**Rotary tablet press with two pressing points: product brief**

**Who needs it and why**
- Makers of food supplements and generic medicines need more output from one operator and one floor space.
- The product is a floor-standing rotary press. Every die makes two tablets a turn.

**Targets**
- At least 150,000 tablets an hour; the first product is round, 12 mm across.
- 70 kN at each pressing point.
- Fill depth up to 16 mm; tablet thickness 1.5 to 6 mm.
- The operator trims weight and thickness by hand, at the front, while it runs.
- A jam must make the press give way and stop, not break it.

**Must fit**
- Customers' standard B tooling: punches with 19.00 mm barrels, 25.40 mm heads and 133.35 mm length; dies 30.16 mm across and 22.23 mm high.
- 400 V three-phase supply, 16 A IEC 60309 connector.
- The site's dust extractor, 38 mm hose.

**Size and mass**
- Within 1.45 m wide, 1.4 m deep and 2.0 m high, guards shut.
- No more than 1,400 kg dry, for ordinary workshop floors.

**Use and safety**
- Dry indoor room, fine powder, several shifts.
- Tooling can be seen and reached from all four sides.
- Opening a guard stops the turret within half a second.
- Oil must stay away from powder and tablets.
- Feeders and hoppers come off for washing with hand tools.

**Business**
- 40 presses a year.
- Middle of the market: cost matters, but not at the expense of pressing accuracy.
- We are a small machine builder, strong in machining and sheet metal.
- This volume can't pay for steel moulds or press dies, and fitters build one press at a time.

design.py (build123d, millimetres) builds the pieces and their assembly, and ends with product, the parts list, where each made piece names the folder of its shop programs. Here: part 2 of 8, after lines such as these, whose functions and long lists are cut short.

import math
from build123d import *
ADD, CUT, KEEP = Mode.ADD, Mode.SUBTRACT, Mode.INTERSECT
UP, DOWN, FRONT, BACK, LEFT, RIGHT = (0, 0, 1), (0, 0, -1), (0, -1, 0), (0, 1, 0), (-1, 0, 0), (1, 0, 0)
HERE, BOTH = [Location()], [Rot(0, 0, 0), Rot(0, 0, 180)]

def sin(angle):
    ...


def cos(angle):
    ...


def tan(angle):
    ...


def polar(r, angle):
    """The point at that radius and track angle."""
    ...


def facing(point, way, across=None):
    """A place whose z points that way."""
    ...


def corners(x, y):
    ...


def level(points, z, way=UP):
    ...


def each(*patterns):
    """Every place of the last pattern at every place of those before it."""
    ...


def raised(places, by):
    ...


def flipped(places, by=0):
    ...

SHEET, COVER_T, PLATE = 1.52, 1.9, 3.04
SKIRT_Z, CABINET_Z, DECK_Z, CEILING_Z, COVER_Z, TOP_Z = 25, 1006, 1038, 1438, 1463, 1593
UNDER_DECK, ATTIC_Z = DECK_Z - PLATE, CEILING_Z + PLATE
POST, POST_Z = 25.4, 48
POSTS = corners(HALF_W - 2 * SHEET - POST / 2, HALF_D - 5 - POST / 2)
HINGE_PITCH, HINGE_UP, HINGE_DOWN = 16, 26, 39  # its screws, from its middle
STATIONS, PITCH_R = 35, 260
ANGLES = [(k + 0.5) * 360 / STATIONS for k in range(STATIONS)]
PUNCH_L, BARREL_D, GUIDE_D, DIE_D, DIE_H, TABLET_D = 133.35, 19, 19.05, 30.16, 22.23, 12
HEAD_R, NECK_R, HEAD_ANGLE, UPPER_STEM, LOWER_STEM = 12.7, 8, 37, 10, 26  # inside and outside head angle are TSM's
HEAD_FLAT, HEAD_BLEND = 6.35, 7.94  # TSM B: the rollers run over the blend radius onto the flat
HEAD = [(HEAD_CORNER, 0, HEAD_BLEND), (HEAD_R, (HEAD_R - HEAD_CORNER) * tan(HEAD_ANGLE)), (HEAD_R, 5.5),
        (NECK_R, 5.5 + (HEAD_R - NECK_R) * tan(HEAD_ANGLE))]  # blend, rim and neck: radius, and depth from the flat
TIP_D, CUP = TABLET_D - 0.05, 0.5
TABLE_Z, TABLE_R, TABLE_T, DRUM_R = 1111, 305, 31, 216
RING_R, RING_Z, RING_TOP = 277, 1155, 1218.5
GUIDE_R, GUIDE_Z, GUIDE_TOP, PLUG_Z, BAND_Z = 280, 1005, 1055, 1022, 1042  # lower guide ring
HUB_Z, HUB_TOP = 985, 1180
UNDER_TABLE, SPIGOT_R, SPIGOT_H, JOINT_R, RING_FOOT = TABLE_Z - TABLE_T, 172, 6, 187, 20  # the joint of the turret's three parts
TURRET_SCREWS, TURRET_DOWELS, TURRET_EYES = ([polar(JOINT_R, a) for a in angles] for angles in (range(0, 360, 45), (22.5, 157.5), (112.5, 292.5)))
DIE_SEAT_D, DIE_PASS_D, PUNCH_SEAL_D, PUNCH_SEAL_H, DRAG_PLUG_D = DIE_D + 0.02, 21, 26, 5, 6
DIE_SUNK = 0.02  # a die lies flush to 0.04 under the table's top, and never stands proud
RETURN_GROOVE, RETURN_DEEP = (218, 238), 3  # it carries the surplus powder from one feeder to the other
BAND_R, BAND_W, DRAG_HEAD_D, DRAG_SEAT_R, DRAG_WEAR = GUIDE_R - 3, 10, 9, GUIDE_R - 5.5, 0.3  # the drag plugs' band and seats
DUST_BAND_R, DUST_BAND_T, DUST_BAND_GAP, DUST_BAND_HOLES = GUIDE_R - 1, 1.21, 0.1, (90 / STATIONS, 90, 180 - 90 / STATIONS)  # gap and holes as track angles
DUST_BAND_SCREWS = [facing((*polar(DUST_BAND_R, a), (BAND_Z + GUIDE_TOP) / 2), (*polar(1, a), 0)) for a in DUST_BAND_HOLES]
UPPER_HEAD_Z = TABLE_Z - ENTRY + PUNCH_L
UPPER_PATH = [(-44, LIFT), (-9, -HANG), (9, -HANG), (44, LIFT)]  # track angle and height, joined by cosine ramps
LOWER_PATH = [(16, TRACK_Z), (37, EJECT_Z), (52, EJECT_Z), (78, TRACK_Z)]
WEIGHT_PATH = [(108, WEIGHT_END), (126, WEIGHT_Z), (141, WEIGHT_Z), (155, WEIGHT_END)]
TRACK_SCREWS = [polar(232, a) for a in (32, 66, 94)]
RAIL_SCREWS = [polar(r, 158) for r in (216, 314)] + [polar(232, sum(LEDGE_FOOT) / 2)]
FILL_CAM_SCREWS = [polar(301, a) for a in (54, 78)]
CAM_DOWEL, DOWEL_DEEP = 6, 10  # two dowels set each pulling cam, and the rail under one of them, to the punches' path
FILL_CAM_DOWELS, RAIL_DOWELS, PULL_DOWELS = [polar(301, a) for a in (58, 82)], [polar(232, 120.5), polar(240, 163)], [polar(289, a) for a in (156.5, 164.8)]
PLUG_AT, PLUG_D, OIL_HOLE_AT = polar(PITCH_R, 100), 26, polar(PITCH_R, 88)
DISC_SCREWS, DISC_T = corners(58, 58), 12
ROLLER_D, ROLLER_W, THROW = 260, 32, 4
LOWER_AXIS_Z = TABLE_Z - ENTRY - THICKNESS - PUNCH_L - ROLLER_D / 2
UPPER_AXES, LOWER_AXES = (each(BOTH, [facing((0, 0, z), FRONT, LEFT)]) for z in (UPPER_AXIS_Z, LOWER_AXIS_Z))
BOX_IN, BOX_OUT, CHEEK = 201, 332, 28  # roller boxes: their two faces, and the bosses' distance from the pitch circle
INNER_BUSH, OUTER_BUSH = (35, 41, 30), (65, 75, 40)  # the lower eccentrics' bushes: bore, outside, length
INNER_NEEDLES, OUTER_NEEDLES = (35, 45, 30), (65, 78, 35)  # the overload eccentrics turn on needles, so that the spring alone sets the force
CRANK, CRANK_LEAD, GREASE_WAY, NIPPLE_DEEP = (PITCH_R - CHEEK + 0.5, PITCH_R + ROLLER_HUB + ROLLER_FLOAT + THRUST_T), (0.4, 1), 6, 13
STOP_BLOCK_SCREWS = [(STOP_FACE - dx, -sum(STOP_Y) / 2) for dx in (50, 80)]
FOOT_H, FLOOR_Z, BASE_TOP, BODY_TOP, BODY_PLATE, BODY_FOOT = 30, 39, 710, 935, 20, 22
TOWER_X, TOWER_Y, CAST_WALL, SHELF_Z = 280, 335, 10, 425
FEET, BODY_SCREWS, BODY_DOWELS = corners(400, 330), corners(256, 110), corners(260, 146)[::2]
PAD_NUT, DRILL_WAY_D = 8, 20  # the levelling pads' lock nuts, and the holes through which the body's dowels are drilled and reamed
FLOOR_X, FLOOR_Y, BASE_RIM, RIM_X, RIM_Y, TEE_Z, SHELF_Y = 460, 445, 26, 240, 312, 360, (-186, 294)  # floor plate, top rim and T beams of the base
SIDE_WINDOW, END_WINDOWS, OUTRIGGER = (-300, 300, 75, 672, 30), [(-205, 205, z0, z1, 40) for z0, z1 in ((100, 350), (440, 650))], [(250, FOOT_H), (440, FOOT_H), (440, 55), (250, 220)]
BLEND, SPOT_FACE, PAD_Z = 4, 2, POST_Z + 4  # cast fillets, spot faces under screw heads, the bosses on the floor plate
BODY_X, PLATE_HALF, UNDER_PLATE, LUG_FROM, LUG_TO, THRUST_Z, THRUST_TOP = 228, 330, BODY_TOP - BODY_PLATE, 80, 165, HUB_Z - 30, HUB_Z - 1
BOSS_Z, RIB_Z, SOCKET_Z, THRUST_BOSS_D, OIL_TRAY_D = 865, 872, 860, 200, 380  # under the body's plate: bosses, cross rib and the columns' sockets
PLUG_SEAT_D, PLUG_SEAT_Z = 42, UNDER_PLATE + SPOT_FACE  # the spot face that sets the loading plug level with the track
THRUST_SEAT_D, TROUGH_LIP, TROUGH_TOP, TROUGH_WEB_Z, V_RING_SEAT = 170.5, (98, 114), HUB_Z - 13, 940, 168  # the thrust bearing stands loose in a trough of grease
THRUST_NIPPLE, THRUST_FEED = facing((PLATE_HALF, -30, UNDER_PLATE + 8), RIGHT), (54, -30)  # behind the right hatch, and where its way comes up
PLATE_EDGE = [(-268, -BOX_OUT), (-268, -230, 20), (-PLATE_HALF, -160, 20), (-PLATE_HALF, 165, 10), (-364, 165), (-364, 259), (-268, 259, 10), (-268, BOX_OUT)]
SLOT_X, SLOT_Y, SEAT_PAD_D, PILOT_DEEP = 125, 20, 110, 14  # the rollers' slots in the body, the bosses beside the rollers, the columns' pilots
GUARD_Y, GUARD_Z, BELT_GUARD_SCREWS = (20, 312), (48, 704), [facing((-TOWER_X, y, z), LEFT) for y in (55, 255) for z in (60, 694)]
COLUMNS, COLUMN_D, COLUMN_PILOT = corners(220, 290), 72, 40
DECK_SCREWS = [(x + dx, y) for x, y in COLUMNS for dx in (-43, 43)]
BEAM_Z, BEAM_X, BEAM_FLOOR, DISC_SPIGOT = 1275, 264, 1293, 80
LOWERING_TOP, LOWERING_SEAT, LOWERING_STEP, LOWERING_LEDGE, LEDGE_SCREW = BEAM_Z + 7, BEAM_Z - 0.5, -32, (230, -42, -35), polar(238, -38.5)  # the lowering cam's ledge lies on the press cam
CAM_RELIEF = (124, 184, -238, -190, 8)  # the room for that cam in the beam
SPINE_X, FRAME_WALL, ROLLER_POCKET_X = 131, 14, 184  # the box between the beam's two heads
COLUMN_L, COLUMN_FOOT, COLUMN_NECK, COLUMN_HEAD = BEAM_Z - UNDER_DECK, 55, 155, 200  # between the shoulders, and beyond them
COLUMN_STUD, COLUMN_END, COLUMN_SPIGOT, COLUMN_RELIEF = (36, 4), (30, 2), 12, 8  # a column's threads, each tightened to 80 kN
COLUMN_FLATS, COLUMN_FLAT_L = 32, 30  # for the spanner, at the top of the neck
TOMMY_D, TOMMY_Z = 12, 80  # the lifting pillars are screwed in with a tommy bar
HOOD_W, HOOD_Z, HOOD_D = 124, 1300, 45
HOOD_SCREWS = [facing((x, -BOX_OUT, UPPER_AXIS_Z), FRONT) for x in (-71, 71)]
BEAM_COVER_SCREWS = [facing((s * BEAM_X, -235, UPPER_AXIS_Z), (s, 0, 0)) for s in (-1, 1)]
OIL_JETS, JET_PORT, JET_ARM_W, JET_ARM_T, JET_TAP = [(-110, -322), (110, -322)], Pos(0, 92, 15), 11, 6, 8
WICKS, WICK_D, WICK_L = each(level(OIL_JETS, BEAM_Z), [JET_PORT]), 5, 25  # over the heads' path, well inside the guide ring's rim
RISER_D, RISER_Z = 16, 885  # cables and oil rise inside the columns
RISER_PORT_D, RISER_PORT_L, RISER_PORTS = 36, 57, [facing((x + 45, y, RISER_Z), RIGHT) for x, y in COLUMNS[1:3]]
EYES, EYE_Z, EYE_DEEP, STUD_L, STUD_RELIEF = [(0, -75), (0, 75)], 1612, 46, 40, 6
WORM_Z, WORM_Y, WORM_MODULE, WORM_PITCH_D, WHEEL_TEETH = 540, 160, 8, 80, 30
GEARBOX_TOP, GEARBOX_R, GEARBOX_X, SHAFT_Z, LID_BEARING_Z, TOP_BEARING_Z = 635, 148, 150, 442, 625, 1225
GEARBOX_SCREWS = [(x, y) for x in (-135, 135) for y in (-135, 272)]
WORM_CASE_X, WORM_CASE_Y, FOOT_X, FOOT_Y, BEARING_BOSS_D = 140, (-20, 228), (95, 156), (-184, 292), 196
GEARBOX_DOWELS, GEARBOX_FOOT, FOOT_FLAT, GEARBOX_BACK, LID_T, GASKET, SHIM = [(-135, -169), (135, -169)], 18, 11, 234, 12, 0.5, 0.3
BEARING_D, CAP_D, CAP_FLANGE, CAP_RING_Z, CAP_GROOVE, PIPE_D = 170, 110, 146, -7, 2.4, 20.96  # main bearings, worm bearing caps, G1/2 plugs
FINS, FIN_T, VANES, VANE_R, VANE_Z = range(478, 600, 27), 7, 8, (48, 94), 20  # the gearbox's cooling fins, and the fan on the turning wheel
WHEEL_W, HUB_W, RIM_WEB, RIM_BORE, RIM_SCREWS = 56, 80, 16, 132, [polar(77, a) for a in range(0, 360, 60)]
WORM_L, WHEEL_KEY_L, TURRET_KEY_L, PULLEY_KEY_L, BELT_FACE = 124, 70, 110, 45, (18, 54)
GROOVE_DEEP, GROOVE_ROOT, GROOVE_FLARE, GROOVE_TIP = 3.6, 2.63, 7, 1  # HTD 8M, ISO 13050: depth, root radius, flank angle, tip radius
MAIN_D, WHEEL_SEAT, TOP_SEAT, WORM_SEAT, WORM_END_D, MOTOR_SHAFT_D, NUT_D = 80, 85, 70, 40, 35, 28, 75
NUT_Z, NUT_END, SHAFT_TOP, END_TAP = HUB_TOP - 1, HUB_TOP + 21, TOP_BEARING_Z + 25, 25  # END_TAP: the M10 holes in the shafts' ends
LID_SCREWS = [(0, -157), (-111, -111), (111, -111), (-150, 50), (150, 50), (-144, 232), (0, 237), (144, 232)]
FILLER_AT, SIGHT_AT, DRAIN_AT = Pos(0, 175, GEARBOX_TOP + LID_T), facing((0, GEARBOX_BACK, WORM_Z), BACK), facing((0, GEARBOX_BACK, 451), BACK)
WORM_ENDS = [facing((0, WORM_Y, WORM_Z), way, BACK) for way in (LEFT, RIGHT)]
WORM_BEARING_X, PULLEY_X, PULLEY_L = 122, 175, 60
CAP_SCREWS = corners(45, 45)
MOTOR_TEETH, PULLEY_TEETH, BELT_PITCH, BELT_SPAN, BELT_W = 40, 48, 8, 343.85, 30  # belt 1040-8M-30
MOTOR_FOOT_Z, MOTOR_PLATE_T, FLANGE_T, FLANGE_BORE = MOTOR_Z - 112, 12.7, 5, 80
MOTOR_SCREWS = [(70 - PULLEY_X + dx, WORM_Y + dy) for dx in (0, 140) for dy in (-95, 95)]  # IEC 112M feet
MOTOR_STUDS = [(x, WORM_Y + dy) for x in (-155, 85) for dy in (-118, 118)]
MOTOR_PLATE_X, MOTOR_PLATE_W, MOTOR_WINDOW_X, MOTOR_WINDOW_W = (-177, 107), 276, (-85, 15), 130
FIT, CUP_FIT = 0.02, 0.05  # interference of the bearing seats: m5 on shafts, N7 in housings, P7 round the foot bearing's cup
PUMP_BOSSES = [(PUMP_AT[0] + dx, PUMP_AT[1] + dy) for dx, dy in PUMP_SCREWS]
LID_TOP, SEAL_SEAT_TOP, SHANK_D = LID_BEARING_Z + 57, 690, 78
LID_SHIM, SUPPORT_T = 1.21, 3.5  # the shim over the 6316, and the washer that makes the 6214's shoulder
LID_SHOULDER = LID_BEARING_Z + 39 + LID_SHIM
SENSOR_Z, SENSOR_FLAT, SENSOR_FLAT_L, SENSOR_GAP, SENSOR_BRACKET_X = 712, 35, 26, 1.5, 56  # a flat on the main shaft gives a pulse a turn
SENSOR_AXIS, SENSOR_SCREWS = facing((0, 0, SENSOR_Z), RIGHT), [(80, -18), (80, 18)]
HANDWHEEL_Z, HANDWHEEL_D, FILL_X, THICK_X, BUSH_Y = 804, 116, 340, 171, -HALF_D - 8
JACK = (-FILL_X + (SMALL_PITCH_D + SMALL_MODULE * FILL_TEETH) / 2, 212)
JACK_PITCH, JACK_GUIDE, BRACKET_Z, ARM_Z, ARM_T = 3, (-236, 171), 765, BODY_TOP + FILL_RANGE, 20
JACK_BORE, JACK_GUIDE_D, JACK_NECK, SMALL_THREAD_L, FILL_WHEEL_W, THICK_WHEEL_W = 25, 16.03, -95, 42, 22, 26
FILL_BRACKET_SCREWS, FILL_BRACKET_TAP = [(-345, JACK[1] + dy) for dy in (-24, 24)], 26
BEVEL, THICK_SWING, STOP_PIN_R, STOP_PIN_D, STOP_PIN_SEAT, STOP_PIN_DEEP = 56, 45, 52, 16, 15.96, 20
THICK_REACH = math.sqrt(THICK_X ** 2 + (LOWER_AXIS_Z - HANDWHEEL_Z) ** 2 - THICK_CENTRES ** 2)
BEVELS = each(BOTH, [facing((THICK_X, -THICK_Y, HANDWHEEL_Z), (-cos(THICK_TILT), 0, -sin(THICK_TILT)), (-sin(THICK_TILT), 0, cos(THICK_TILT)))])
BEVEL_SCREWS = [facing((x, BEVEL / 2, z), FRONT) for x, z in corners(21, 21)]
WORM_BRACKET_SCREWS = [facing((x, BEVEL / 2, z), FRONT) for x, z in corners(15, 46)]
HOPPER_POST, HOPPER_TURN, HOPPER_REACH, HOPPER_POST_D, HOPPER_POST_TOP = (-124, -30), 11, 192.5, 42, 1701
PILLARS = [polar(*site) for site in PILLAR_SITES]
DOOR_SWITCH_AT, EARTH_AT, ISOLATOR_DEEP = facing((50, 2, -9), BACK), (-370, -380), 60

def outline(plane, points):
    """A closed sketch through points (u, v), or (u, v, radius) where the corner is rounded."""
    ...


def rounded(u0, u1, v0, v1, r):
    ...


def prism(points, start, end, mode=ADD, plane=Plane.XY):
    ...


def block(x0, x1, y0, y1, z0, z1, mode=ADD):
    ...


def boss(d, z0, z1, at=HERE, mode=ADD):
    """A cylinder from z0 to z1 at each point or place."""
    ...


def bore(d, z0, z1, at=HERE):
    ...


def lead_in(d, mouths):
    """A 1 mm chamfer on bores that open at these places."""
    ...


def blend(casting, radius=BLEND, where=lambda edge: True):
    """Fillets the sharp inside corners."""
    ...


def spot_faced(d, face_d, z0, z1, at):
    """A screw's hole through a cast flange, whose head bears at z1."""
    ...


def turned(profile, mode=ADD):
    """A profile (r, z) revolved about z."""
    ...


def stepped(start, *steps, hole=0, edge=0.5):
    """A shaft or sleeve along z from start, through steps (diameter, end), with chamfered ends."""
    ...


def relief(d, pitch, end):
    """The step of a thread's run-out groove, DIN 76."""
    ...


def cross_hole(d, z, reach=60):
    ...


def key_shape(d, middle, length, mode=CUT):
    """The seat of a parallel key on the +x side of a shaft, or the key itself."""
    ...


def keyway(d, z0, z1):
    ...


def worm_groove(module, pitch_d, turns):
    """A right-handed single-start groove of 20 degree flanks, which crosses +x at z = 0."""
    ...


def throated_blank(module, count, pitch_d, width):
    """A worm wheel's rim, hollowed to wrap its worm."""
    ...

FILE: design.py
def tooth_space(module, count, pitch_d, width):
    """The space on +x between two teeth of a worm wheel. In every plane across the wheel's axis its flanks roll on those of the worm, so that the two touch along a line.
    The root is round, and the backlash is a tenth of the module."""
    pitch, worm = module * count / 2, pitch_d / 2
    tip, half = worm + module, module * (math.pi / 4 + 0.05)
    nose = (half - module * tan(20)) / cos(20)

    def rolled(r, u, dr, du, z):
        """Where the point (r, u) of the thread, which runs on toward (dr, du), meets the wheel at the height z."""
        near = math.sqrt(r ** 2 - z ** 2)
        x, y = worm - near, u + module / 2 * math.asin(z / r)
        touch = x * r * dr / (du * near - module / 2 * z * dr / r)
        return Vector(pitch + x, touch, z).rotate(Axis.Z, math.degrees((y - touch) / pitch))

    def section(z):
        first = math.hypot(worm - 1.45 * module, z)
        flanks = [[rolled(r, s * (half - (r - worm) * tan(20)), 1, -s * tan(20), z) for r in (first + (tip - first) * k / 6 for k in range(7))] for s in (-1, 1)]
        root = [rolled(tip + nose * (cos(a) - sin(20)), nose * sin(a), -sin(a), cos(a), z) for a in range(-70, 71, 10)]
        return Wire([Edge.make_spline(points, parameters=list(range(len(points)))) for points in (flanks[0], root, flanks[1][::-1])] + [Edge.make_line(flanks[1][0], flanks[0][0])])

    return Solid.make_loft([section((width / 2 + 0.2) * k / 4) for k in range(-4, 5)])


def throated_teeth(module, count, pitch_d, width):
    """A worm wheel with a tooth on +x."""
    add(throated_blank(module, count, pitch_d, width))
    with PolarLocations(0, count, 180 / count):
        add(tooth_space(module, count, pitch_d, width), clean=False, mode=CUT)


def radial(angle):
    """The upright plane (r, z) at a track angle."""
    return Plane((0, 0, 0), (*polar(1, angle), 0), (*polar(1, angle + 90), 0))


def arc(r0, r1, a0, a1, z0, z1, mode=ADD):
    revolve(outline(radial(a0), [(r0, z0), (r1, z0), (r1, z1), (r0, z1)]), Axis((0, 0, 0), DOWN), a1 - a0, mode=mode)


def arc_slot(r, width, a0, a1, z0, z1, mode=CUT):
    with BuildSketch(Plane.XY.offset(z0)) as slot:
        SlotArc(Edge.make_three_point_arc(*(polar(r, a) for a in (a0, (a0 + a1) / 2, a1))), width)
    extrude(slot.sketch, z1 - z0, dir=UP, mode=mode)


def height(path, angle):
    """A cam's height at a track angle."""
    for (a0, z0), (a1, z1) in zip(path, path[1:]):
        if a0 <= angle <= a1:
            return z0 + (z1 - z0) * (1 - cos(180 * (angle - a0) / (a1 - a0))) / 2
    return path[0 if angle < path[0][0] else -1][1]


def cam_cut(path, section, a0, a1):
    """Takes away a section (r, z above the path) that is led along a cam's path."""
    wires = [outline(radial(a), [(r, z + height(path, a)) for r, z in section]).wire() for a in range(a0, a1 + 1)]
    add(Solid.make_loft(wires), mode=CUT)


def sheet(plane, points, t=SHEET):
    prism(points, 0, t, plane=plane)


def flange(plane, a, b, shape, t=SHEET, angle=90):
    """Bends a flange off the edge a-b of the sheet on that plane, to the edge's left, with an inner radius of t.
    shape is its straight length, or its outline from a. Gives the flange's plane."""
    start, end = plane.from_local_coords(a), plane.from_local_coords(b)
    along, normal, width = (end - start).normalized(), plane.z_dir, (end - start).length
    axis = Axis(start + normal * (2 * t if angle > 0 else -t), along if angle > 0 else -along)
    add(Solid.revolve(Face(Wire.make_polygon([start, end, end + normal * t, start + normal * t])), abs(angle), axis))
    leg = Plane(axis.position + (start - axis.position).rotate(Axis((0, 0, 0), along), angle), along, normal.rotate(Axis((0, 0, 0), along), angle))
    sheet(leg, shape if isinstance(shape, list) else [(0, 0), (width, 0), (width, shape), (0, shape)], t)
    return leg


def tray(plane, u0, u1, v0, v1, depths, t=SHEET, lips=(0, 0, 0, 0)):
    """A panel with folded edges, by its outer sizes. depths: of the flanges at u0, v1, u1 and v0; lips: their returns."""
    u0, v1, u1, v0 = (edge + way * 2 * t * bool(d) for edge, way, d in zip((u0, v1, u1, v0), (1, -1, -1, 1), depths))
    points = [(u0, v0), (u0, v1), (u1, v1), (u1, v0)]
    sheet(plane, points, t)
    for k, (depth, lip) in enumerate(zip(depths, lips)):
        if depth:
            a, b, length = points[k], points[(k + 1) % 4], depth - 2 * t * (2 if lip else 1)
            start, end = (0.1 - t) * bool(depths[k - 1]), math.dist(a, b) + (t - 0.1) * bool(depths[(k + 1) % 4])  # closed corners
            leg = flange(plane, a, b, [(start, 0), (end, 0), (end, length), (start, length)], t)
            if lip:
                flange(leg, (lip, length), (math.dist(a, b) - lip, length), lip - 2 * t, t)


WALL_PLANE = Plane((0, 0, 0), LEFT, BACK)  # the outer face of a wall or door: u is -x, v is z


def hinge_holes(x, z):
    return [facing((x + s * HINGE_PITCH, 0, z), BACK) for s in (-1, 1)]


def roller_boxes(z0, z1, axes, half):
    """In body and beam: the two roller pockets, with bosses for the eccentrics."""
    for s in (-1, 1):
        prism(rounded(-half, half, s * (BOX_IN + 18), s * (BOX_OUT - 20), 12), z0, z1, CUT)
    boss(SEAT_PAD_D, BOX_IN, PITCH_R - CHEEK, axes)
    boss(SEAT_PAD_D, PITCH_R + CHEEK, BOX_OUT - 5, axes)


def eccentric_seats(axes, inner, outer):
    bore(inner[1], BOX_IN, PITCH_R, axes)
    bore(outer[1], PITCH_R, BOX_OUT, axes)
    lead_in(outer[1], raised(axes, BOX_OUT))


# ================================================================ frame
def base_casting():
    x, y, shelf = TOWER_X - CAST_WALL, TOWER_Y - CAST_WALL, SHELF_Z - 6
    with BuildPart() as p:
        prism(rounded(-TOWER_X, TOWER_X, -TOWER_Y, TOWER_Y, 20), FOOT_H, BASE_TOP)
        for s, side in corners(1, 1):
            prism([(s * u, z) for u, z in OUTRIGGER], side * y, side * TOWER_Y, plane=Plane.XZ)
        prism(rounded(-x, x, -y, y, 10), FLOOR_Z, BASE_TOP - BASE_RIM, CUT)
        prism(rounded(-RIM_X, RIM_X, -RIM_Y, RIM_Y, 20), FLOOR_Z, BASE_TOP, CUT)
        prism(rounded(*SIDE_WINDOW), -TOWER_X, TOWER_X, CUT, Plane.YZ)  # the windows also take the slings
        for window in END_WINDOWS:
            prism(rounded(*window), -TOWER_Y, TOWER_Y, CUT, Plane.XZ)
        block(-FLOOR_X, FLOOR_X, -FLOOR_Y, FLOOR_Y, FOOT_H, FLOOR_Z)
        for middle, _ in GEARBOX_SCREWS[::2]:  # T beams under the gearbox
            tee = [(20, shelf), (20, shelf - 20), (5, shelf - 20, BLEND), (5, TEE_Z)]
            prism([(middle + u, *rest) for u, *rest in tee] + [(middle - u, *rest) for u, *rest in tee[::-1]], -y, y, plane=Plane.XZ)
        boss(40, FOOT_H, PAD_Z, MOTOR_STUDS + PUMP_BOSSES)
        blend(p)
        for middle, _ in GEARBOX_SCREWS[::2]:
            prism([(SHELF_Y[0] - 12, shelf), (SHELF_Y[0], SHELF_Z), (SHELF_Y[1], SHELF_Z), (SHELF_Y[1] + 12, shelf)], middle - 20, middle + 20, plane=Plane.YZ)
        for s, side in corners(1, 1):
            prism([(s * (FLOOR_X - u), side * (FLOOR_Y - v), *r) for u, v, *r in ((40, 40, 12), (0, 40), (0, 0), (40, 0))], FOOT_H, POST_Z)  # pads of the corner posts
        with Locations(*level(FEET, FLOOR_Z)):
            Cone(21, 16, 34, align=(Align.CENTER, Align.CENTER, Align.MIN))
    return p.part


def make_base():
    with BuildPart() as p:
        add(base_casting())
        bore(16, FOOT_H, FOOT_H + 32, FEET + MOTOR_STUDS)
        bore(8, FOOT_H, PAD_Z, PUMP_BOSSES)
        bore(6, FOOT_H, FLOOR_Z, [EARTH_AT])
        bore(6, -CAST_WALL - 6, 0, BELT_GUARD_SCREWS)
        bore(11, FOOT_H, POST_Z, POSTS)
        bore(12, SHELF_Z - 32, SHELF_Z, GEARBOX_SCREWS)
        bore(10, SHELF_Z - 20, SHELF_Z, GEARBOX_DOWELS)
        bore(16, BASE_TOP - BASE_RIM - 1, BASE_TOP, BODY_SCREWS)
        bore(12, BASE_TOP - BASE_RIM - 1, BASE_TOP, BODY_DOWELS)
    return p.part


def make_belt_guard():
    """Closes the base's window over the belt and its pulleys"""
    face, (y0, y1), (z0, z1) = Plane.YZ.offset(-TOWER_X - SHEET), GUARD_Y, GUARD_Z
    low, high = z0 + 47, z1 - 44
    with BuildPart() as p:
        sheet(face, [(y0 + 15, z0, 6), (y1, z0, 6), (y1, z1, 6), (y0 + 15, z1, 6), (y0 + 15, high, 3), (y0, high), (y0, low), (y0 + 15, low, 3)])
        flange(face, (y0, low), (y0, high), [(0, 0), (high - low, 0), (high - low, 100, 6), (0, 100, 6)])
        bore(7, -SHEET, SHEET, BELT_GUARD_SCREWS)
    return p.part


def body_casting():
    inside = BODY_X - FRAME_WALL
    with BuildPart() as p:
        block(-BODY_X, BODY_X, -BOX_OUT, BOX_OUT, BASE_TOP, BODY_TOP)
        prism(PLATE_EDGE + [(-x, -y, *r) for x, y, *r in PLATE_EDGE], UNDER_PLATE, BODY_TOP)
        for s in (-1, 1):
            prism(rounded(-TOWER_X, TOWER_X, s * LUG_FROM, s * LUG_TO, 10), BASE_TOP, BASE_TOP + BODY_FOOT - SPOT_FACE)
        prism(rounded(-inside, inside, -BOX_IN - 5, BOX_IN + 5, 15), BASE_TOP, UNDER_PLATE, CUT)
        roller_boxes(BASE_TOP, UNDER_PLATE, LOWER_AXES, inside)
        block(-inside, inside, -6, 6, RIB_Z, UNDER_PLATE)
        bore(OIL_TRAY_D, BODY_TOP - 5, BODY_TOP)
        boss(THRUST_BOSS_D, BOSS_Z, THRUST_TOP)
        blend(p)
        bore(128, BODY_TOP - 3, BODY_TOP, COLUMNS)
        for x, y in COLUMNS:
            post = [(0, SOCKET_Z), (40, SOCKET_Z, 8), (40, BODY_TOP - 8), (42, BODY_TOP - 8), (42, BODY_TOP - 3), (40, BODY_TOP + 4), (40, UNDER_DECK - 34), (52, UNDER_DECK - 22), (52, UNDER_DECK), (0, UNDER_DECK)]
            revolve(outline(Plane((x, y, 0), (x, 0, 0), (0, -x, 0)), post), Axis((x, y, 0), UP))
        boss(40, BOSS_Z, UNDER_PLATE, each(BOTH, [Pos(*JACK_GUIDE)]))
        boss(36, BASE_TOP, BASE_TOP + BODY_FOOT, BODY_SCREWS)
        turned([(0, BOSS_Z), (76, BOSS_Z), (76, TROUGH_WEB_Z, 10), (TROUGH_LIP[0] / 2, TROUGH_WEB_Z), (TROUGH_LIP[0] / 2, HUB_Z), (0, HUB_Z)], CUT)
    return p.part


def grease_trough():
    lip, seat, floor = TROUGH_LIP[1] / 2, THRUST_SEAT_D / 2, THRUST_Z - SHIM
    return [(0, TROUGH_TOP), (lip, TROUGH_TOP), (lip, floor), (seat, floor), (seat, THRUST_TOP - 1), (seat + 2, THRUST_TOP + 1), (0, THRUST_TOP + 1)]


def make_body():
    with BuildPart() as p:
        add(body_casting())
        eccentric_seats(LOWER_AXES, INNER_BUSH, OUTER_BUSH)
        for s in (-1, 1):
            prism(rounded(-SLOT_X, SLOT_X, s * (PITCH_R - SLOT_Y), s * (PITCH_R + SLOT_Y), 10), UNDER_PLATE, BODY_TOP, CUT)
        bore(17.5, BASE_TOP, BASE_TOP + BODY_FOOT, BODY_SCREWS)
        bore(12, BASE_TOP, BASE_TOP + BODY_FOOT, BODY_DOWELS)
        bore(DRILL_WAY_D, UNDER_PLATE, BODY_TOP, BODY_DOWELS)
        turned(grease_trough(), CUT)  # thrust bearing 51126
        bore(GREASE_WAY, THRUST_FEED[0] - 4 - PLATE_HALF, 0, [THRUST_NIPPLE])
        bore(10, -NIPPLE_DEEP, 0, [THRUST_NIPPLE])  # M10 x 1
        bore(4, THRUST_NIPPLE.position.Z, THRUST_Z, [THRUST_FEED])
        bore(PLUG_SEAT_D, UNDER_PLATE, PLUG_SEAT_Z, each(BOTH, [Pos(*PLUG_AT)]))
        bore(COLUMN_PILOT, UNDER_DECK - PILOT_DEEP, UNDER_DECK, COLUMNS)
        lead_in(COLUMN_PILOT, level(COLUMNS, UNDER_DECK))
        bore(COLUMN_STUD[0], UNDER_DECK - 68, UNDER_DECK, COLUMNS)  # these threads also take the lifting eyes
        bore(RISER_D, RISER_Z, UNDER_DECK, COLUMNS[1:3])
        bore(RISER_PORT_D, -RISER_PORT_L, 0, RISER_PORTS)
        bore(6, UNDER_DECK - 15, UNDER_DECK, DECK_SCREWS)
        bore(JACK_GUIDE_D, BOSS_Z, BODY_TOP, each(BOTH, [Pos(*JACK_GUIDE)]))
        for d, points in ((8, TRACK_SCREWS + RAIL_SCREWS + FILL_CAM_SCREWS), (12, PILLARS), (JACK_BORE, [JACK]), (11, FILL_BRACKET_SCREWS), (30, [PLUG_AT]),
                          (CAM_DOWEL, FILL_CAM_DOWELS + RAIL_DOWELS)):
            bore(d, UNDER_PLATE - BLEND, BODY_TOP, each(BOTH, level(points, 0)))
        bore(20, -BOX_OUT, BOX_OUT, [facing((-THICK_X, 0, HANDWHEEL_Z), FRONT)])
        bore(6, -16, 0, each(BEVELS, BEVEL_SCREWS))
        bore(8, -16, 0, each(raised(BEVELS, THICK_REACH), WORM_BRACKET_SCREWS))
        bore(STOP_PIN_SEAT, BOX_OUT - STOP_PIN_DEEP - 1, BOX_OUT, each(LOWER_AXES, [Pos(0, -STOP_PIN_R)]))
    return p.part


def make_column():
    neck, top, stud, end, pilot, r = COLUMN_L + COLUMN_NECK, COLUMN_L + COLUMN_HEAD, COLUMN_STUD[0] / 2, COLUMN_END[0] / 2, COLUMN_PILOT / 2 - FIT, COLUMN_D / 2
    (low, z0), (high, z1) = relief(*COLUMN_STUD, -COLUMN_SPIGOT - COLUMN_RELIEF), relief(*COLUMN_END, neck + COLUMN_RELIEF)
    with BuildPart() as p:  # threaded ends with rounded reliefs, spanner flats and the bore for cables and oil
        turned([(0, -COLUMN_FOOT), (stud - 2.5, -COLUMN_FOOT), (stud, 2.5 - COLUMN_FOOT), (stud, z0), (low / 2, z0, 2), (low / 2, -COLUMN_SPIGOT, 2), (pilot, -COLUMN_SPIGOT), (pilot, 0),
                (r, 0), (r, COLUMN_L), (pilot, COLUMN_L), (pilot, neck), (high / 2, neck, 1.2), (high / 2, z1, 1.2), (end, z1), (end, top - 2), (end - 2, top), (0, top)])
        for s in (-1, 1):
            block(s * COLUMN_FLATS / 2, s * COLUMN_PILOT, -COLUMN_PILOT, COLUMN_PILOT, neck - COLUMN_FLAT_L, neck, CUT)
        bore(RISER_D, -COLUMN_FOOT, top)
    return p.part


def make_column_collar():
    r = COLUMN_D / 2 + 0.1
    with BuildPart() as p:
        turned([(r, 4), (49, 4), (49, 0), (53, 0), (53, 4), (r + 3, 21), (r, 21)])
    return p.part


def beam_casting():
    inside = SPINE_X - FRAME_WALL
    with BuildPart() as p:
        block(-SPINE_X, SPINE_X, -BOX_IN - 5, BOX_IN + 5, BEAM_Z, CEILING_Z)
        for s in (-1, 1):
            prism(rounded(-BEAM_X, BEAM_X, s * BOX_IN, s * BOX_OUT, 5), BEAM_Z, CEILING_Z)
        prism(rounded(-inside, inside, -BOX_IN - 5, BOX_IN + 5, 12), BEAM_FLOOR + SPOT_FACE, CEILING_Z, CUT)
        roller_boxes(BEAM_Z, CEILING_Z, UPPER_AXES, ROLLER_POCKET_X)
        for _, y in EYES:
            block(-inside, inside, y + math.copysign(2, y), y + math.copysign(14, y), BEAM_Z, CEILING_Z - 60)
        boss(50, BEAM_Z, CEILING_Z, each(BOTH, [Pos(*HOPPER_POST), Pos(*EYES[0]) * Rot(0, 0, 90)]))
        blend(p)
    return p.part


def make_beam():
    with BuildPart() as p:
        add(beam_casting())
        eccentric_seats(UPPER_AXES, INNER_NEEDLES, OUTER_NEEDLES)
        for side in BOTH:
            prism(rounded(*CAM_RELIEF), BEAM_Z, LOWERING_TOP + 1, CUT, Plane(side))
        bore(24, CEILING_Z - 48, CEILING_Z, each(BOTH, [Pos(*HOPPER_POST)]) + EYES)
        bore(COLUMN_PILOT, BEAM_Z, CEILING_Z, COLUMNS)
        lead_in(COLUMN_PILOT, level(COLUMNS, BEAM_Z, DOWN))
        bore(DISC_SPIGOT, BEAM_Z, BEAM_FLOOR + SPOT_FACE)
        lead_in(DISC_SPIGOT, flipped(HERE, BEAM_Z))
        spot_faced(13.5, 22, BEAM_Z, BEAM_FLOOR, DISC_SCREWS)
        bore(10, -24, 0, each(BOTH, level(STOP_BLOCK_SCREWS, CEILING_Z)))
        bore(5, -14, 0, each(BOTH, HOOD_SCREWS + BEAM_COVER_SCREWS + level(OIL_JETS, BEAM_Z, DOWN)))
    return p.part


def make_beam_cover():
    x = BEAM_X + SHEET
    with BuildPart() as p:
        tray(WALL_PLANE.offset(-BOX_OUT - SHEET), -x, x, BEAM_Z, CEILING_Z - 0.5, (125, 0, 125, 0))
        prism(rounded(10 - HOOD_W / 2, HOOD_W / 2 - 10, HOOD_Z + 20, CEILING_Z + 12, 6), BOX_OUT, BOX_OUT + SHEET, CUT, Plane.XZ)
        bore(5.5, 0, SHEET, HOOD_SCREWS + BEAM_COVER_SCREWS)
    return p.part


def make_lever_hood():
    face, x, z0, z1 = WALL_PLANE.offset(-BOX_OUT - SHEET - HOOD_D), HOOD_W / 2 - 2 * SHEET, HOOD_Z + 2 * SHEET, CEILING_Z - 0.5
    side = HOOD_D - 4 * SHEET
    with BuildPart() as p:
        sheet(face, [(-x, z0), (-x, z1), (x, z1), (x, z0)])
        for a, b in (((-x, z0), (-x, z1)), ((x, z1), (x, z0))):
            flange(flange(face, a, b, side), (0, side), (z1 - z0, side), 15, angle=-90)
        flange(face, (x, z0), (-x, z0), HOOD_D - 2 * SHEET - 0.5)
        bore(23, BOX_OUT, 400, UPPER_AXES[:1])
        bore(5.5, 0, 5, HOOD_SCREWS)
    return p.part


def make_oil_jet_block():
    """Its arm reaches past the roller and holds the felt wick that wipes oil onto the upper punch heads."""
    (_, reach, top), half = JET_PORT.position, JET_ARM_W / 2
    with BuildPart() as p:
        block(-15, 15, -10, 40, -16, 0)
        block(-15, 15, -10, -8, -9, -7, CUT)
        prism([(15, 0), (reach + half, 0), (reach + half, top), (reach - half, top), (reach - half, JET_ARM_T), (15, JET_ARM_T)], -half, half, plane=Plane.YZ)
        bore(5.5, -16, 0)
        bore(10, -16, -10)
        bore(WICK_D, -top, 0, [JET_PORT])
        bore(6, -JET_TAP, 0, [JET_PORT])  # M6 port of the oil line
    return p.part


def make_lifting_pillar():
    length = EYE_Z - ATTIC_Z
    with BuildPart() as p:
        stepped(-STUD_L, (24, -STUD_RELIEF), relief(24, 3, 0), (50, length), edge=2)
        bore(24, length - EYE_DEEP, length)
        cross_hole(TOMMY_D, TOMMY_Z)
    return p.part


# ================================================================ main drive
def gearbox_plan(grow, z0, z1, mode=ADD):
    boss(2 * (GEARBOX_R + grow), z0, z1, mode=mode)
    prism(rounded(-WORM_CASE_X - grow, WORM_CASE_X + grow, WORM_CASE_Y[0], WORM_CASE_Y[1] + grow, 20 + grow / 2), z0, z1, mode)


def gearbox_fins():
    with BuildPart() as p:
        for z in FINS:
            gearbox_plan(20, z, z + FIN_T)
        bore(CAP_FLANGE + 44, WORM_CASE_X - 1, PULLEY_X, WORM_ENDS)
        bore(60, -8, 20, [SIGHT_AT])
    return p.part


def gearbox_casting():
    with BuildPart() as p:
        gearbox_plan(0, SHELF_Z, GEARBOX_TOP - GASKET)
        gearbox_plan(20, GEARBOX_TOP - 15, GEARBOX_TOP - GASKET)
        for s in (-1, 1):
            prism(rounded(s * FOOT_X[0], s * FOOT_X[1], *FOOT_Y, 15), SHELF_Z, SHELF_Z + GEARBOX_FOOT + SPOT_FACE)
        boss(40, -12, 0, [SIGHT_AT, DRAIN_AT])
        blend(p)
        add(gearbox_fins())
        boss(CAP_FLANGE + 2, 120, GEARBOX_X - SHIM, WORM_ENDS)
        gearbox_plan(-CAST_WALL, SHELF_Z + 12, GEARBOX_TOP, CUT)
        boss(BEARING_BOSS_D, SHELF_Z, SHAFT_Z + 40)
        blend(p, where=lambda edge: abs(edge.center().Z - SHELF_Z - 12) < 0.01)
        bore(146, SHAFT_Z - 5, WORM_Z)
    return p.part


def make_gearbox():
    with BuildPart() as p:  # slung through the worm's bores
        add(gearbox_casting())
        bore(BEARING_D - CUP_FIT, SHAFT_Z, WORM_Z)  # bearing 30316
        lead_in(BEARING_D, raised(HERE, SHAFT_Z + 40))
        bore(CAP_D, 100, GEARBOX_X, WORM_ENDS)
        lead_in(CAP_D, raised(WORM_ENDS, GEARBOX_X - SHIM))
        bore(8, GEARBOX_X - 18, GEARBOX_X, each(WORM_ENDS, level(CAP_SCREWS, 0)))
        bore(PIPE_D, -20, 0, [SIGHT_AT, DRAIN_AT])
        bore(8, GEARBOX_TOP - 20, GEARBOX_TOP, LID_SCREWS)
        bore(13.5, SHELF_Z, SHELF_Z + GEARBOX_FOOT, GEARBOX_SCREWS)
        for x, y in GEARBOX_SCREWS:  # flats under the screws' heads
            prism(rounded(y - 22, y + 22, SHELF_Z + GEARBOX_FOOT, SHELF_Z + GEARBOX_FOOT + 24, 10), *sorted((x - math.copysign(FOOT_FLAT, x), 2 * x)), CUT, Plane.YZ)
        bore(10, SHELF_Z, SHELF_Z + GEARBOX_FOOT + SPOT_FACE, GEARBOX_DOWELS)
    return p.part


def make_lid_gasket():
    with BuildPart() as p:
        gearbox_plan(20, -GASKET, 0)
        gearbox_plan(1 - CAST_WALL, -GASKET, 0, CUT)
        bore(9, -GASKET, 0, LID_SCREWS)
    return p.part

def lid_casting():
    with BuildPart() as p:
        gearbox_plan(20, GEARBOX_TOP, GEARBOX_TOP + LID_T + SPOT_FACE)
        boss(BEARING_BOSS_D, GEARBOX_TOP, LID_TOP)
        blend(p)
        boss(2 * (GEARBOX_R - CAST_WALL) - 0.1, GEARBOX_TOP - 4, GEARBOX_TOP)
        boss(BEARING_BOSS_D, LID_BEARING_Z, GEARBOX_TOP)
    return p.part


def make_gearbox_lid():
    z, r = LID_BEARING_Z, (BEARING_D + FIT) / 2
    with BuildPart() as p:
        add(lid_casting())
        turned([(0, z), (r + 1, z), (r, z + 1), (r, LID_SHOULDER), (74, LID_SHOULDER), (74, z + 42), (44, z + 42), (44, z + 47), (50, z + 47), (50, LID_TOP - 1), (51, LID_TOP), (0, LID_TOP)], CUT)  # 6316, seal
        spot_faced(9, 16, GEARBOX_TOP, GEARBOX_TOP + LID_T, LID_SCREWS)
        spot_faced(PIPE_D, 34, -LID_T, 0, [FILLER_AT])
        bore(5, LID_TOP - 11, LID_TOP, SENSOR_SCREWS)
    return p.part


def make_lid_shim():
    """Chosen to the measured stack, so that the main shaft has 0.05 of end float with the lid screwed down."""
    with BuildPart() as p:
        boss(BEARING_D - 0.6, -LID_SHIM, 0)
        bore(148, -LID_SHIM, 0)
    return p.part


def make_sensor_bracket():
    """Holds the switch that counts the turret's turns."""
    foot, root, half, rise = Plane.XY.offset(LID_TOP), SENSOR_BRACKET_X + 2 * PLATE, 28, SENSOR_Z + 15 - LID_TOP - 2 * PLATE
    with BuildPart() as p:
        sheet(foot, [(root, -half), (root, half), (root + 28, half, 5), (root + 28, -half, 5)], PLATE)
        flange(foot, (root, -half), (root, half), [(0, 0), (2 * half, 0), (2 * half, rise, 12), (0, rise, 12)], PLATE)
        bore(12.5, 0, root, [SENSOR_AXIS])
        bore(5.5, LID_TOP, LID_TOP + PLATE, SENSOR_SCREWS)
    return p.part


def make_main_shaft():
    foot, seat = SHAFT_Z + 42.5, MAIN_D + FIT
    with BuildPart() as p:  # seats of 30316, wheel, 6316, turret, nut KMK15 and 6214
        stepped(SHAFT_Z, (seat, foot - 3), (MAIN_D - 1, foot), (100, WORM_Z - HUB_W / 2), (WHEEL_SEAT - 1, WORM_Z - HUB_W / 2 + 3), (WHEEL_SEAT - FIT, WORM_Z + HUB_W / 2 - 1), (seat, SEAL_SEAT_TOP),
                (SHANK_D, HUB_Z - 12), (MAIN_D - FIT, NUT_Z - 4), relief(NUT_D, 2, NUT_Z), (NUT_D, NUT_END), (72, TOP_BEARING_Z - SUPPORT_T), (TOP_SEAT + FIT, SHAFT_TOP), edge=1.5)
        key_shape(WHEEL_SEAT, WORM_Z, WHEEL_KEY_L)
        key_shape(MAIN_D, TABLE_Z, TURRET_KEY_L)
        block(SENSOR_FLAT, MAIN_D, -MAIN_D, MAIN_D, SENSOR_Z - SENSOR_FLAT_L / 2, SENSOR_Z + SENSOR_FLAT_L / 2, CUT)
        bore(16, SHAFT_TOP - 36, SHAFT_TOP)  # for the eye that lifts shaft and gearbox
    return p.part


def make_worm_wheel():
    """The throated bronze rim, screwed to its iron hub."""
    half = WHEEL_W / 2
    with BuildPart() as p:
        throated_teeth(WORM_MODULE, WHEEL_TEETH, WORM_PITCH_D, WHEEL_W)
        for s in (-1, 1):
            bore(176, s * RIM_WEB / 2, s * half)
        bore(RIM_BORE, -half, half)
        lead_in(RIM_BORE, flipped(HERE, -RIM_WEB / 2))
        bore(11, -half, half, RIM_SCREWS)
    return p.part


def make_wheel_hub():
    with BuildPart() as p:
        stepped(-HUB_W / 2, (124, -28), (174, -RIM_WEB / 2), (RIM_BORE - 0.1, RIM_WEB / 2), (124, HUB_W / 2), hole=WHEEL_SEAT, edge=1)
        keyway(WHEEL_SEAT, -HUB_W / 2, HUB_W / 2)
        bore(10, -HUB_W / 2, 0, RIM_SCREWS)
    return p.part


def make_wheel_spacer():
    with BuildPart() as p:
        stepped(0, (100, LID_BEARING_Z - WORM_Z - HUB_W / 2), hole=MAIN_D + 0.2)
    return p.part


def worm_shaft_blank():
    end, seat, stub = PULLEY_X + PULLEY_L - 1, WORM_SEAT + FIT, WORM_END_D - FIT
    with BuildPart() as p:  # seats of two 30308, with grinding reliefs
        stepped(-end, (stub, -PULLEY_X), (seat, -WORM_BEARING_X - 3), (WORM_SEAT - 1, -WORM_BEARING_X), (52, -WORM_L / 2), (WORM_PITCH_D + 2 * WORM_MODULE, WORM_L / 2),
                (52, WORM_BEARING_X), (WORM_SEAT - 1, WORM_BEARING_X + 3), (seat, PULLEY_X), (stub, end), edge=1)
        for s in (-1, 1):
            key_shape(WORM_END_D, s * (PULLEY_X + PULLEY_L / 2), PULLEY_KEY_L)
            bore(10, s * (end - END_TAP), s * end)
    return p.part


def make_worm_shaft():
    with BuildPart() as p:
        add(worm_shaft_blank())
        worm_groove(WORM_MODULE, WORM_PITCH_D, 7)
    return p.part


def make_worm_bearing_cap():
    seat, r = WORM_BEARING_X + 25.25 - GEARBOX_X, 45 - FIT / 2
    with BuildPart() as p:  # its groove takes an O-ring 104.5 x 3
        stepped(-25, (CAP_D - 0.04, CAP_RING_Z - 2), (CAP_D - 2 * CAP_GROOVE, CAP_RING_Z + 2), (CAP_D - 0.04, 0), (CAP_FLANGE, 12), edge=1)
        turned([(0, -25), (r + 1, -25), (r, -24), (r, seat), (38, seat), (38, 0), (26, 0), (26, 4), (31, 4), (31, 11.5), (31.5, 12), (0, 12)], CUT)  # 30308, seal
        bore(9, 0, 12, CAP_SCREWS)
    return p.part


def make_bearing_shim():
    """Sets the end play of the worm's taper bearings."""
    with BuildPart() as p:
        boss(CAP_FLANGE, -SHIM, 0)
        bore(CAP_D + 1, -SHIM, 0)
        bore(9, -SHIM, 0, CAP_SCREWS)
    return p.part


def pulley_r(count):
    return (count * BELT_PITCH / math.pi - 1.37) / 2  # HTD 8M


def belt_groove(count):
    """The groove on +x: a round root, flared flanks and rounded tips."""
    rim = pulley_r(count)
    apex, floor = rim - GROOVE_DEEP + GROOVE_ROOT - GROOVE_ROOT / sin(GROOVE_FLARE), rim - GROOVE_DEEP
    flank = math.sqrt((rim - GROOVE_TIP) ** 2 - (GROOVE_TIP - apex * sin(GROOVE_FLARE)) ** 2) - apex * cos(GROOVE_FLARE)
    top = Vector(apex + flank * cos(GROOVE_FLARE), flank * sin(GROOVE_FLARE))
    tip = (top + Vector(-sin(GROOVE_FLARE), cos(GROOVE_FLARE)) * GROOVE_TIP).normalized() * rim
    foot = (floor + GROOVE_ROOT * (1 - sin(GROOVE_FLARE)), GROOVE_ROOT * cos(GROOVE_FLARE))
    with BuildSketch() as sketch:
        with BuildLine():
            RadiusArc((floor, 0), foot, GROOVE_ROOT)
            Line(foot, top)
            RadiusArc(top, tip, -GROOVE_TIP)
            Polyline(tip, (rim + 1, tip.Y), (rim + 1, 0))
            mirror(about=Plane.XZ)
        make_face()
    return sketch.sketch


def pulley(count, shaft, hub):
    with BuildPart() as p:
        stepped(0, (hub, BELT_FACE[0]), (2 * pulley_r(count), BELT_FACE[1]), (hub, PULLEY_L), hole=shaft, edge=1)
        with Locations((0, 0, BELT_FACE[0])), PolarLocations(0, count):
            add(Solid.extrude(belt_groove(count).face(), (0, 0, BELT_FACE[1] - BELT_FACE[0])), mode=CUT)
        keyway(shaft, 0, PULLEY_L)
    return p.part


def make_motor_pulley():
    return pulley(MOTOR_TEETH, MOTOR_SHAFT_D, FLANGE_BORE + 0.08)


def make_worm_pulley():
    return pulley(PULLEY_TEETH, WORM_END_D, 70)


def make_pulley_flange():
    with BuildPart() as p:
        stepped(0, (112, FLANGE_T), hole=FLANGE_BORE)
    return p.part


def fan_vanes():
    with BuildPart() as p:
        with BuildSketch(Plane.XY.offset(VANE_Z)), PolarLocations(sum(VANE_R) / 2, VANES):
            SlotOverall(VANE_R[1] - VANE_R[0], 6)
        extrude(amount=43 - VANE_Z, taper=-2.5)
        turned([(VANE_R[0] - 5, 42), (VANE_R[1] + 5, 42), (VANE_R[1] + 5, 44), (VANE_R[0] - 5, 44)])
        blend(p, 2)
    return p.part


def make_turning_wheel():
    """A disc wheel, smooth outside and cast with draft. The vanes on its inner face draw air along the gearbox's fins."""
    with BuildPart() as p:
        turned([(0, 0), (30, 0), (33, 42, 6), (101, 42, 5), (104, 34), (121, 34), (125, 38), (125, PULLEY_L - 4), (121, PULLEY_L), (104, PULLEY_L), (101, 50, 5), (34, 50, 5), (31, PULLEY_L), (0, PULLEY_L)])
        add(fan_vanes())
        bore(WORM_END_D, 0, PULLEY_L)
        lead_in(WORM_END_D, flipped(HERE))
        keyway(WORM_END_D, 0, PULLEY_L)
    return p.part


def make_shaft_washer():
    with BuildPart() as p:
        stepped(0, (46, 6), hole=11)
    return p.part


def make_motor_plate():
    with BuildPart() as p:
        prism(rounded(*MOTOR_PLATE_X, WORM_Y - MOTOR_PLATE_W / 2, WORM_Y + MOTOR_PLATE_W / 2, 12), -MOTOR_PLATE_T, 0)
        prism(rounded(*MOTOR_WINDOW_X, WORM_Y - MOTOR_WINDOW_W / 2, WORM_Y + MOTOR_WINDOW_W / 2, 20), -MOTOR_PLATE_T, 0, CUT)
        bore(18, -MOTOR_PLATE_T, 0, MOTOR_STUDS)
        bore(11, -MOTOR_PLATE_T, 0, MOTOR_SCREWS)  # IEC 112M base
    return p.part


# ================================================================ turret and tooling
def stations(z):
    return [Pos(*polar(PITCH_R, a), z) for a in ANGLES]


def spokes(r, z):
    return [facing((*polar(r, a), z), (*polar(1, a), 0), UP) for a in ANGLES]


def make_turret():
    """Hub, web and lower punch guides in one casting; die table and upper guide ring are screwed onto it."""
    inner, web, spigot, groove = DRUM_R - 14, UNDER_TABLE - 14, SPIGOT_R - 0.03, BAND_W / 2 + 0.5
    with BuildPart() as p:
        turned([(0, HUB_Z - 12), (65 + FIT / 2, HUB_Z - 12), (65 + FIT / 2, HUB_Z), (V_RING_SEAT / 2, HUB_Z), (V_RING_SEAT / 2, HUB_Z + 12), (62, HUB_Z + 30), (62, web - 12), (74, web),
                (SPIGOT_R - 12, web), (SPIGOT_R, web - 12), (inner, web - 12), (inner, GUIDE_Z), (GUIDE_R, GUIDE_Z),
                (GUIDE_R, PLUG_Z - groove), (BAND_R, PLUG_Z - groove), (BAND_R, PLUG_Z + groove), (GUIDE_R, PLUG_Z + groove),
                (GUIDE_R, BAND_Z), (DUST_BAND_R, BAND_Z), (DUST_BAND_R, GUIDE_TOP), (DRUM_R, GUIDE_TOP), (DRUM_R, UNDER_TABLE), (spigot, UNDER_TABLE),
                (spigot, UNDER_TABLE + SPIGOT_H - 1), (spigot - 1, UNDER_TABLE + SPIGOT_H), (SPIGOT_R - 12, UNDER_TABLE + SPIGOT_H), (SPIGOT_R - 18, UNDER_TABLE),
                (74, UNDER_TABLE), (62, UNDER_TABLE + 12), (62, HUB_TOP), (0, HUB_TOP)])
        bore(MAIN_D, HUB_Z - 12, HUB_TOP)
        lead_in(MAIN_D, flipped(HERE, HUB_Z - 12))
        keyway(MAIN_D, HUB_Z - 12, HUB_TOP)
        bore(GUIDE_D, GUIDE_Z, GUIDE_TOP, stations(0))  # TSM B barrel
        bore(PUNCH_SEAL_D, -PUNCH_SEAL_H, 0, stations(GUIDE_TOP))
        bore(DRAG_PLUG_D, 0, 30, spokes(PITCH_R, PLUG_Z))
        bore(DRAG_HEAD_D, 0, GUIDE_R - DRAG_SEAT_R, spokes(DRAG_SEAT_R, PLUG_Z))
        bore(4, -8, 0, each(BOTH, DUST_BAND_SCREWS))
        bore(12, GUIDE_Z, UNDER_TABLE, TURRET_SCREWS)
        bore(12 - FIT, GUIDE_Z, UNDER_TABLE, TURRET_DOWELS)
    return p.part


def make_dust_band():
    """One of two half shells that close the gap between the lower guides and the die table."""
    with BuildPart() as p:
        arc(DUST_BAND_R, DUST_BAND_R + DUST_BAND_T, DUST_BAND_GAP, 180 - DUST_BAND_GAP, BAND_Z, UNDER_TABLE - 0.3)
        bore(4.5, -1, 2 * DUST_BAND_T, DUST_BAND_SCREWS)
    return p.part


def make_turret_shim():
    """Under the thrust bearing; it is chosen so that the lower punches eject 0.1 to 0.3 above the table"""
    with BuildPart() as p:
        boss(BEARING_D - 0.6, -SHIM, 0)
        bore(139, -SHIM, 0)
    return p.part


def make_die_table():
    with BuildPart() as p:
        stepped(UNDER_TABLE, (2 * TABLE_R, TABLE_Z), hole=2 * SPIGOT_R, edge=1)
        bore(DIE_PASS_D, UNDER_TABLE, TABLE_Z, stations(0))
        bore(DIE_SEAT_D, -DIE_H - DIE_SUNK, 0, stations(TABLE_Z))  # TSM B die
        turned([(r, TABLE_Z - RETURN_DEEP) for r in RETURN_GROOVE] + [(r, TABLE_Z) for r in RETURN_GROOVE[::-1]], CUT)
        bore(10, 0, 50, spokes(PITCH_R, TABLE_Z - DIE_H / 2))
        bore(13.5, UNDER_TABLE, TABLE_Z, TURRET_SCREWS)
        bore(12, UNDER_TABLE, TABLE_Z, TURRET_DOWELS + TURRET_EYES)
    return p.part


def make_upper_guide_ring():
    inner, foot, spigot = DRUM_R - 14, TABLE_Z + RING_FOOT, SPIGOT_R - 0.03
    with BuildPart() as p:  # its rim keeps the oil
        turned([(SPIGOT_R - 8, TABLE_Z - SPIGOT_H), (spigot - 1, TABLE_Z - SPIGOT_H), (spigot, TABLE_Z - SPIGOT_H + 1), (spigot, TABLE_Z), (DRUM_R, TABLE_Z),
                (DRUM_R, RING_Z), (RING_R - 2, RING_Z), (RING_R - 1, RING_Z + 19), (RING_R, RING_Z + 20), (RING_R, RING_TOP), (RING_R - 3, RING_TOP), (RING_R - 3, RING_TOP - 6),
                (238, RING_TOP - 6), (238, RING_Z + 26), (230, RING_Z + 18), (inner, RING_Z + 18), (inner, foot), (SPIGOT_R - 8, foot)])
        bore(GUIDE_D, RING_Z, RING_TOP, stations(0))  # TSM B barrel
        bore(PUNCH_SEAL_D, 0, PUNCH_SEAL_H, stations(RING_Z))  # scraper seals keep the oil from the dies
        bore(13.5, TABLE_Z, foot, TURRET_SCREWS)
        bore(12, TABLE_Z, foot, TURRET_DOWELS + TURRET_EYES)
    return p.part


def punch(stem):
    """TSM B punch from its head flat (z = 0) to a flat bevel-edged tip."""
    r, tip = BARREL_D / 2, TIP_D / 2
    with BuildPart() as p:
        turned([(0, 0), *HEAD, (HEAD[3][0], 23.5), (r, 25), (r, PUNCH_L - stem - 4), (tip, PUNCH_L - stem), (tip, PUNCH_L),
                (tip - 0.25, PUNCH_L), (tip - 1.1, PUNCH_L - CUP), (0, PUNCH_L - CUP)])
    return p.part


def make_upper_punch():
    return punch(UPPER_STEM)


def make_lower_punch():
    return punch(LOWER_STEM)


def make_die():
    r, middle = DIE_D / 2, -DIE_H / 2
    with BuildPart() as p:  # TSM B die
        stepped(-DIE_H, (DIE_D, 0), hole=TABLET_D, edge=0.4)
        turned([(r, middle - 3), (r - 1.5, middle - 1.5), (r - 1.5, middle + 1.5), (r, middle + 3)], CUT)
    return p.part


def make_drag_plug():
    """The band presses it on a lower punch; its head keeps it out of the guide while the punch is changed"""
    shoulder, length = (r - PITCH_R - BARREL_D / 2 for r in (DRAG_SEAT_R + DRAG_WEAR, BAND_R + 0.4))
    with BuildPart() as p:
        stepped(0, (DRAG_PLUG_D - 0.1, length))
        boss(DRAG_HEAD_D - 0.3, shoulder, length)
    return p.part


def upper_head_z(angle):
    """An upper punch hangs by the cone under its head on the cam's lip."""
    angle = (angle + 90) % 180 - 90
    rim = HEAD[2][0]
    edge = [(PITCH_R - rim * cos(a), rim * sin(a)) for a in range(-38, 39)]
    return UPPER_HEAD_Z + under_head(rim) + max(height(UPPER_PATH, angle + math.degrees(math.atan2(v, u))) - under_head(PITCH_R - math.hypot(u, v)) for u, v in edge)


def lower_head_z(angle):
    """A lower punch stands with its head on the fixed track, the weight cam or a roller, whichever is highest."""
    angle, crown = angle % 180, [(s * (HEAD_FLAT + HEAD_BLEND * sin(a)), HEAD_BLEND * (1 - cos(a))) for s in (-1, 1) for a in range(HEAD_ANGLE)]
    cams = max(height(path, angle + math.degrees(u / PITCH_R)) - rise for path in (LOWER_PATH, WEIGHT_PATH) for u, rise in crown)
    off = max(abs(PITCH_R * sin((angle + 90) % 180 - 90) - THROW) - HEAD_FLAT, 0)
    return max(cams, LOWER_AXIS_Z - HEAD_BLEND + math.sqrt(max((ROLLER_D / 2 + HEAD_BLEND) ** 2 - off ** 2, 0)))


# ================================================================ cams
def under_head(r):
    """The depth of the cone under a punch's head, at that distance from its axis."""
    (rim, top), (neck, bottom) = HEAD[2:]
    return top + (rim - r) * (bottom - top) / (rim - neck)
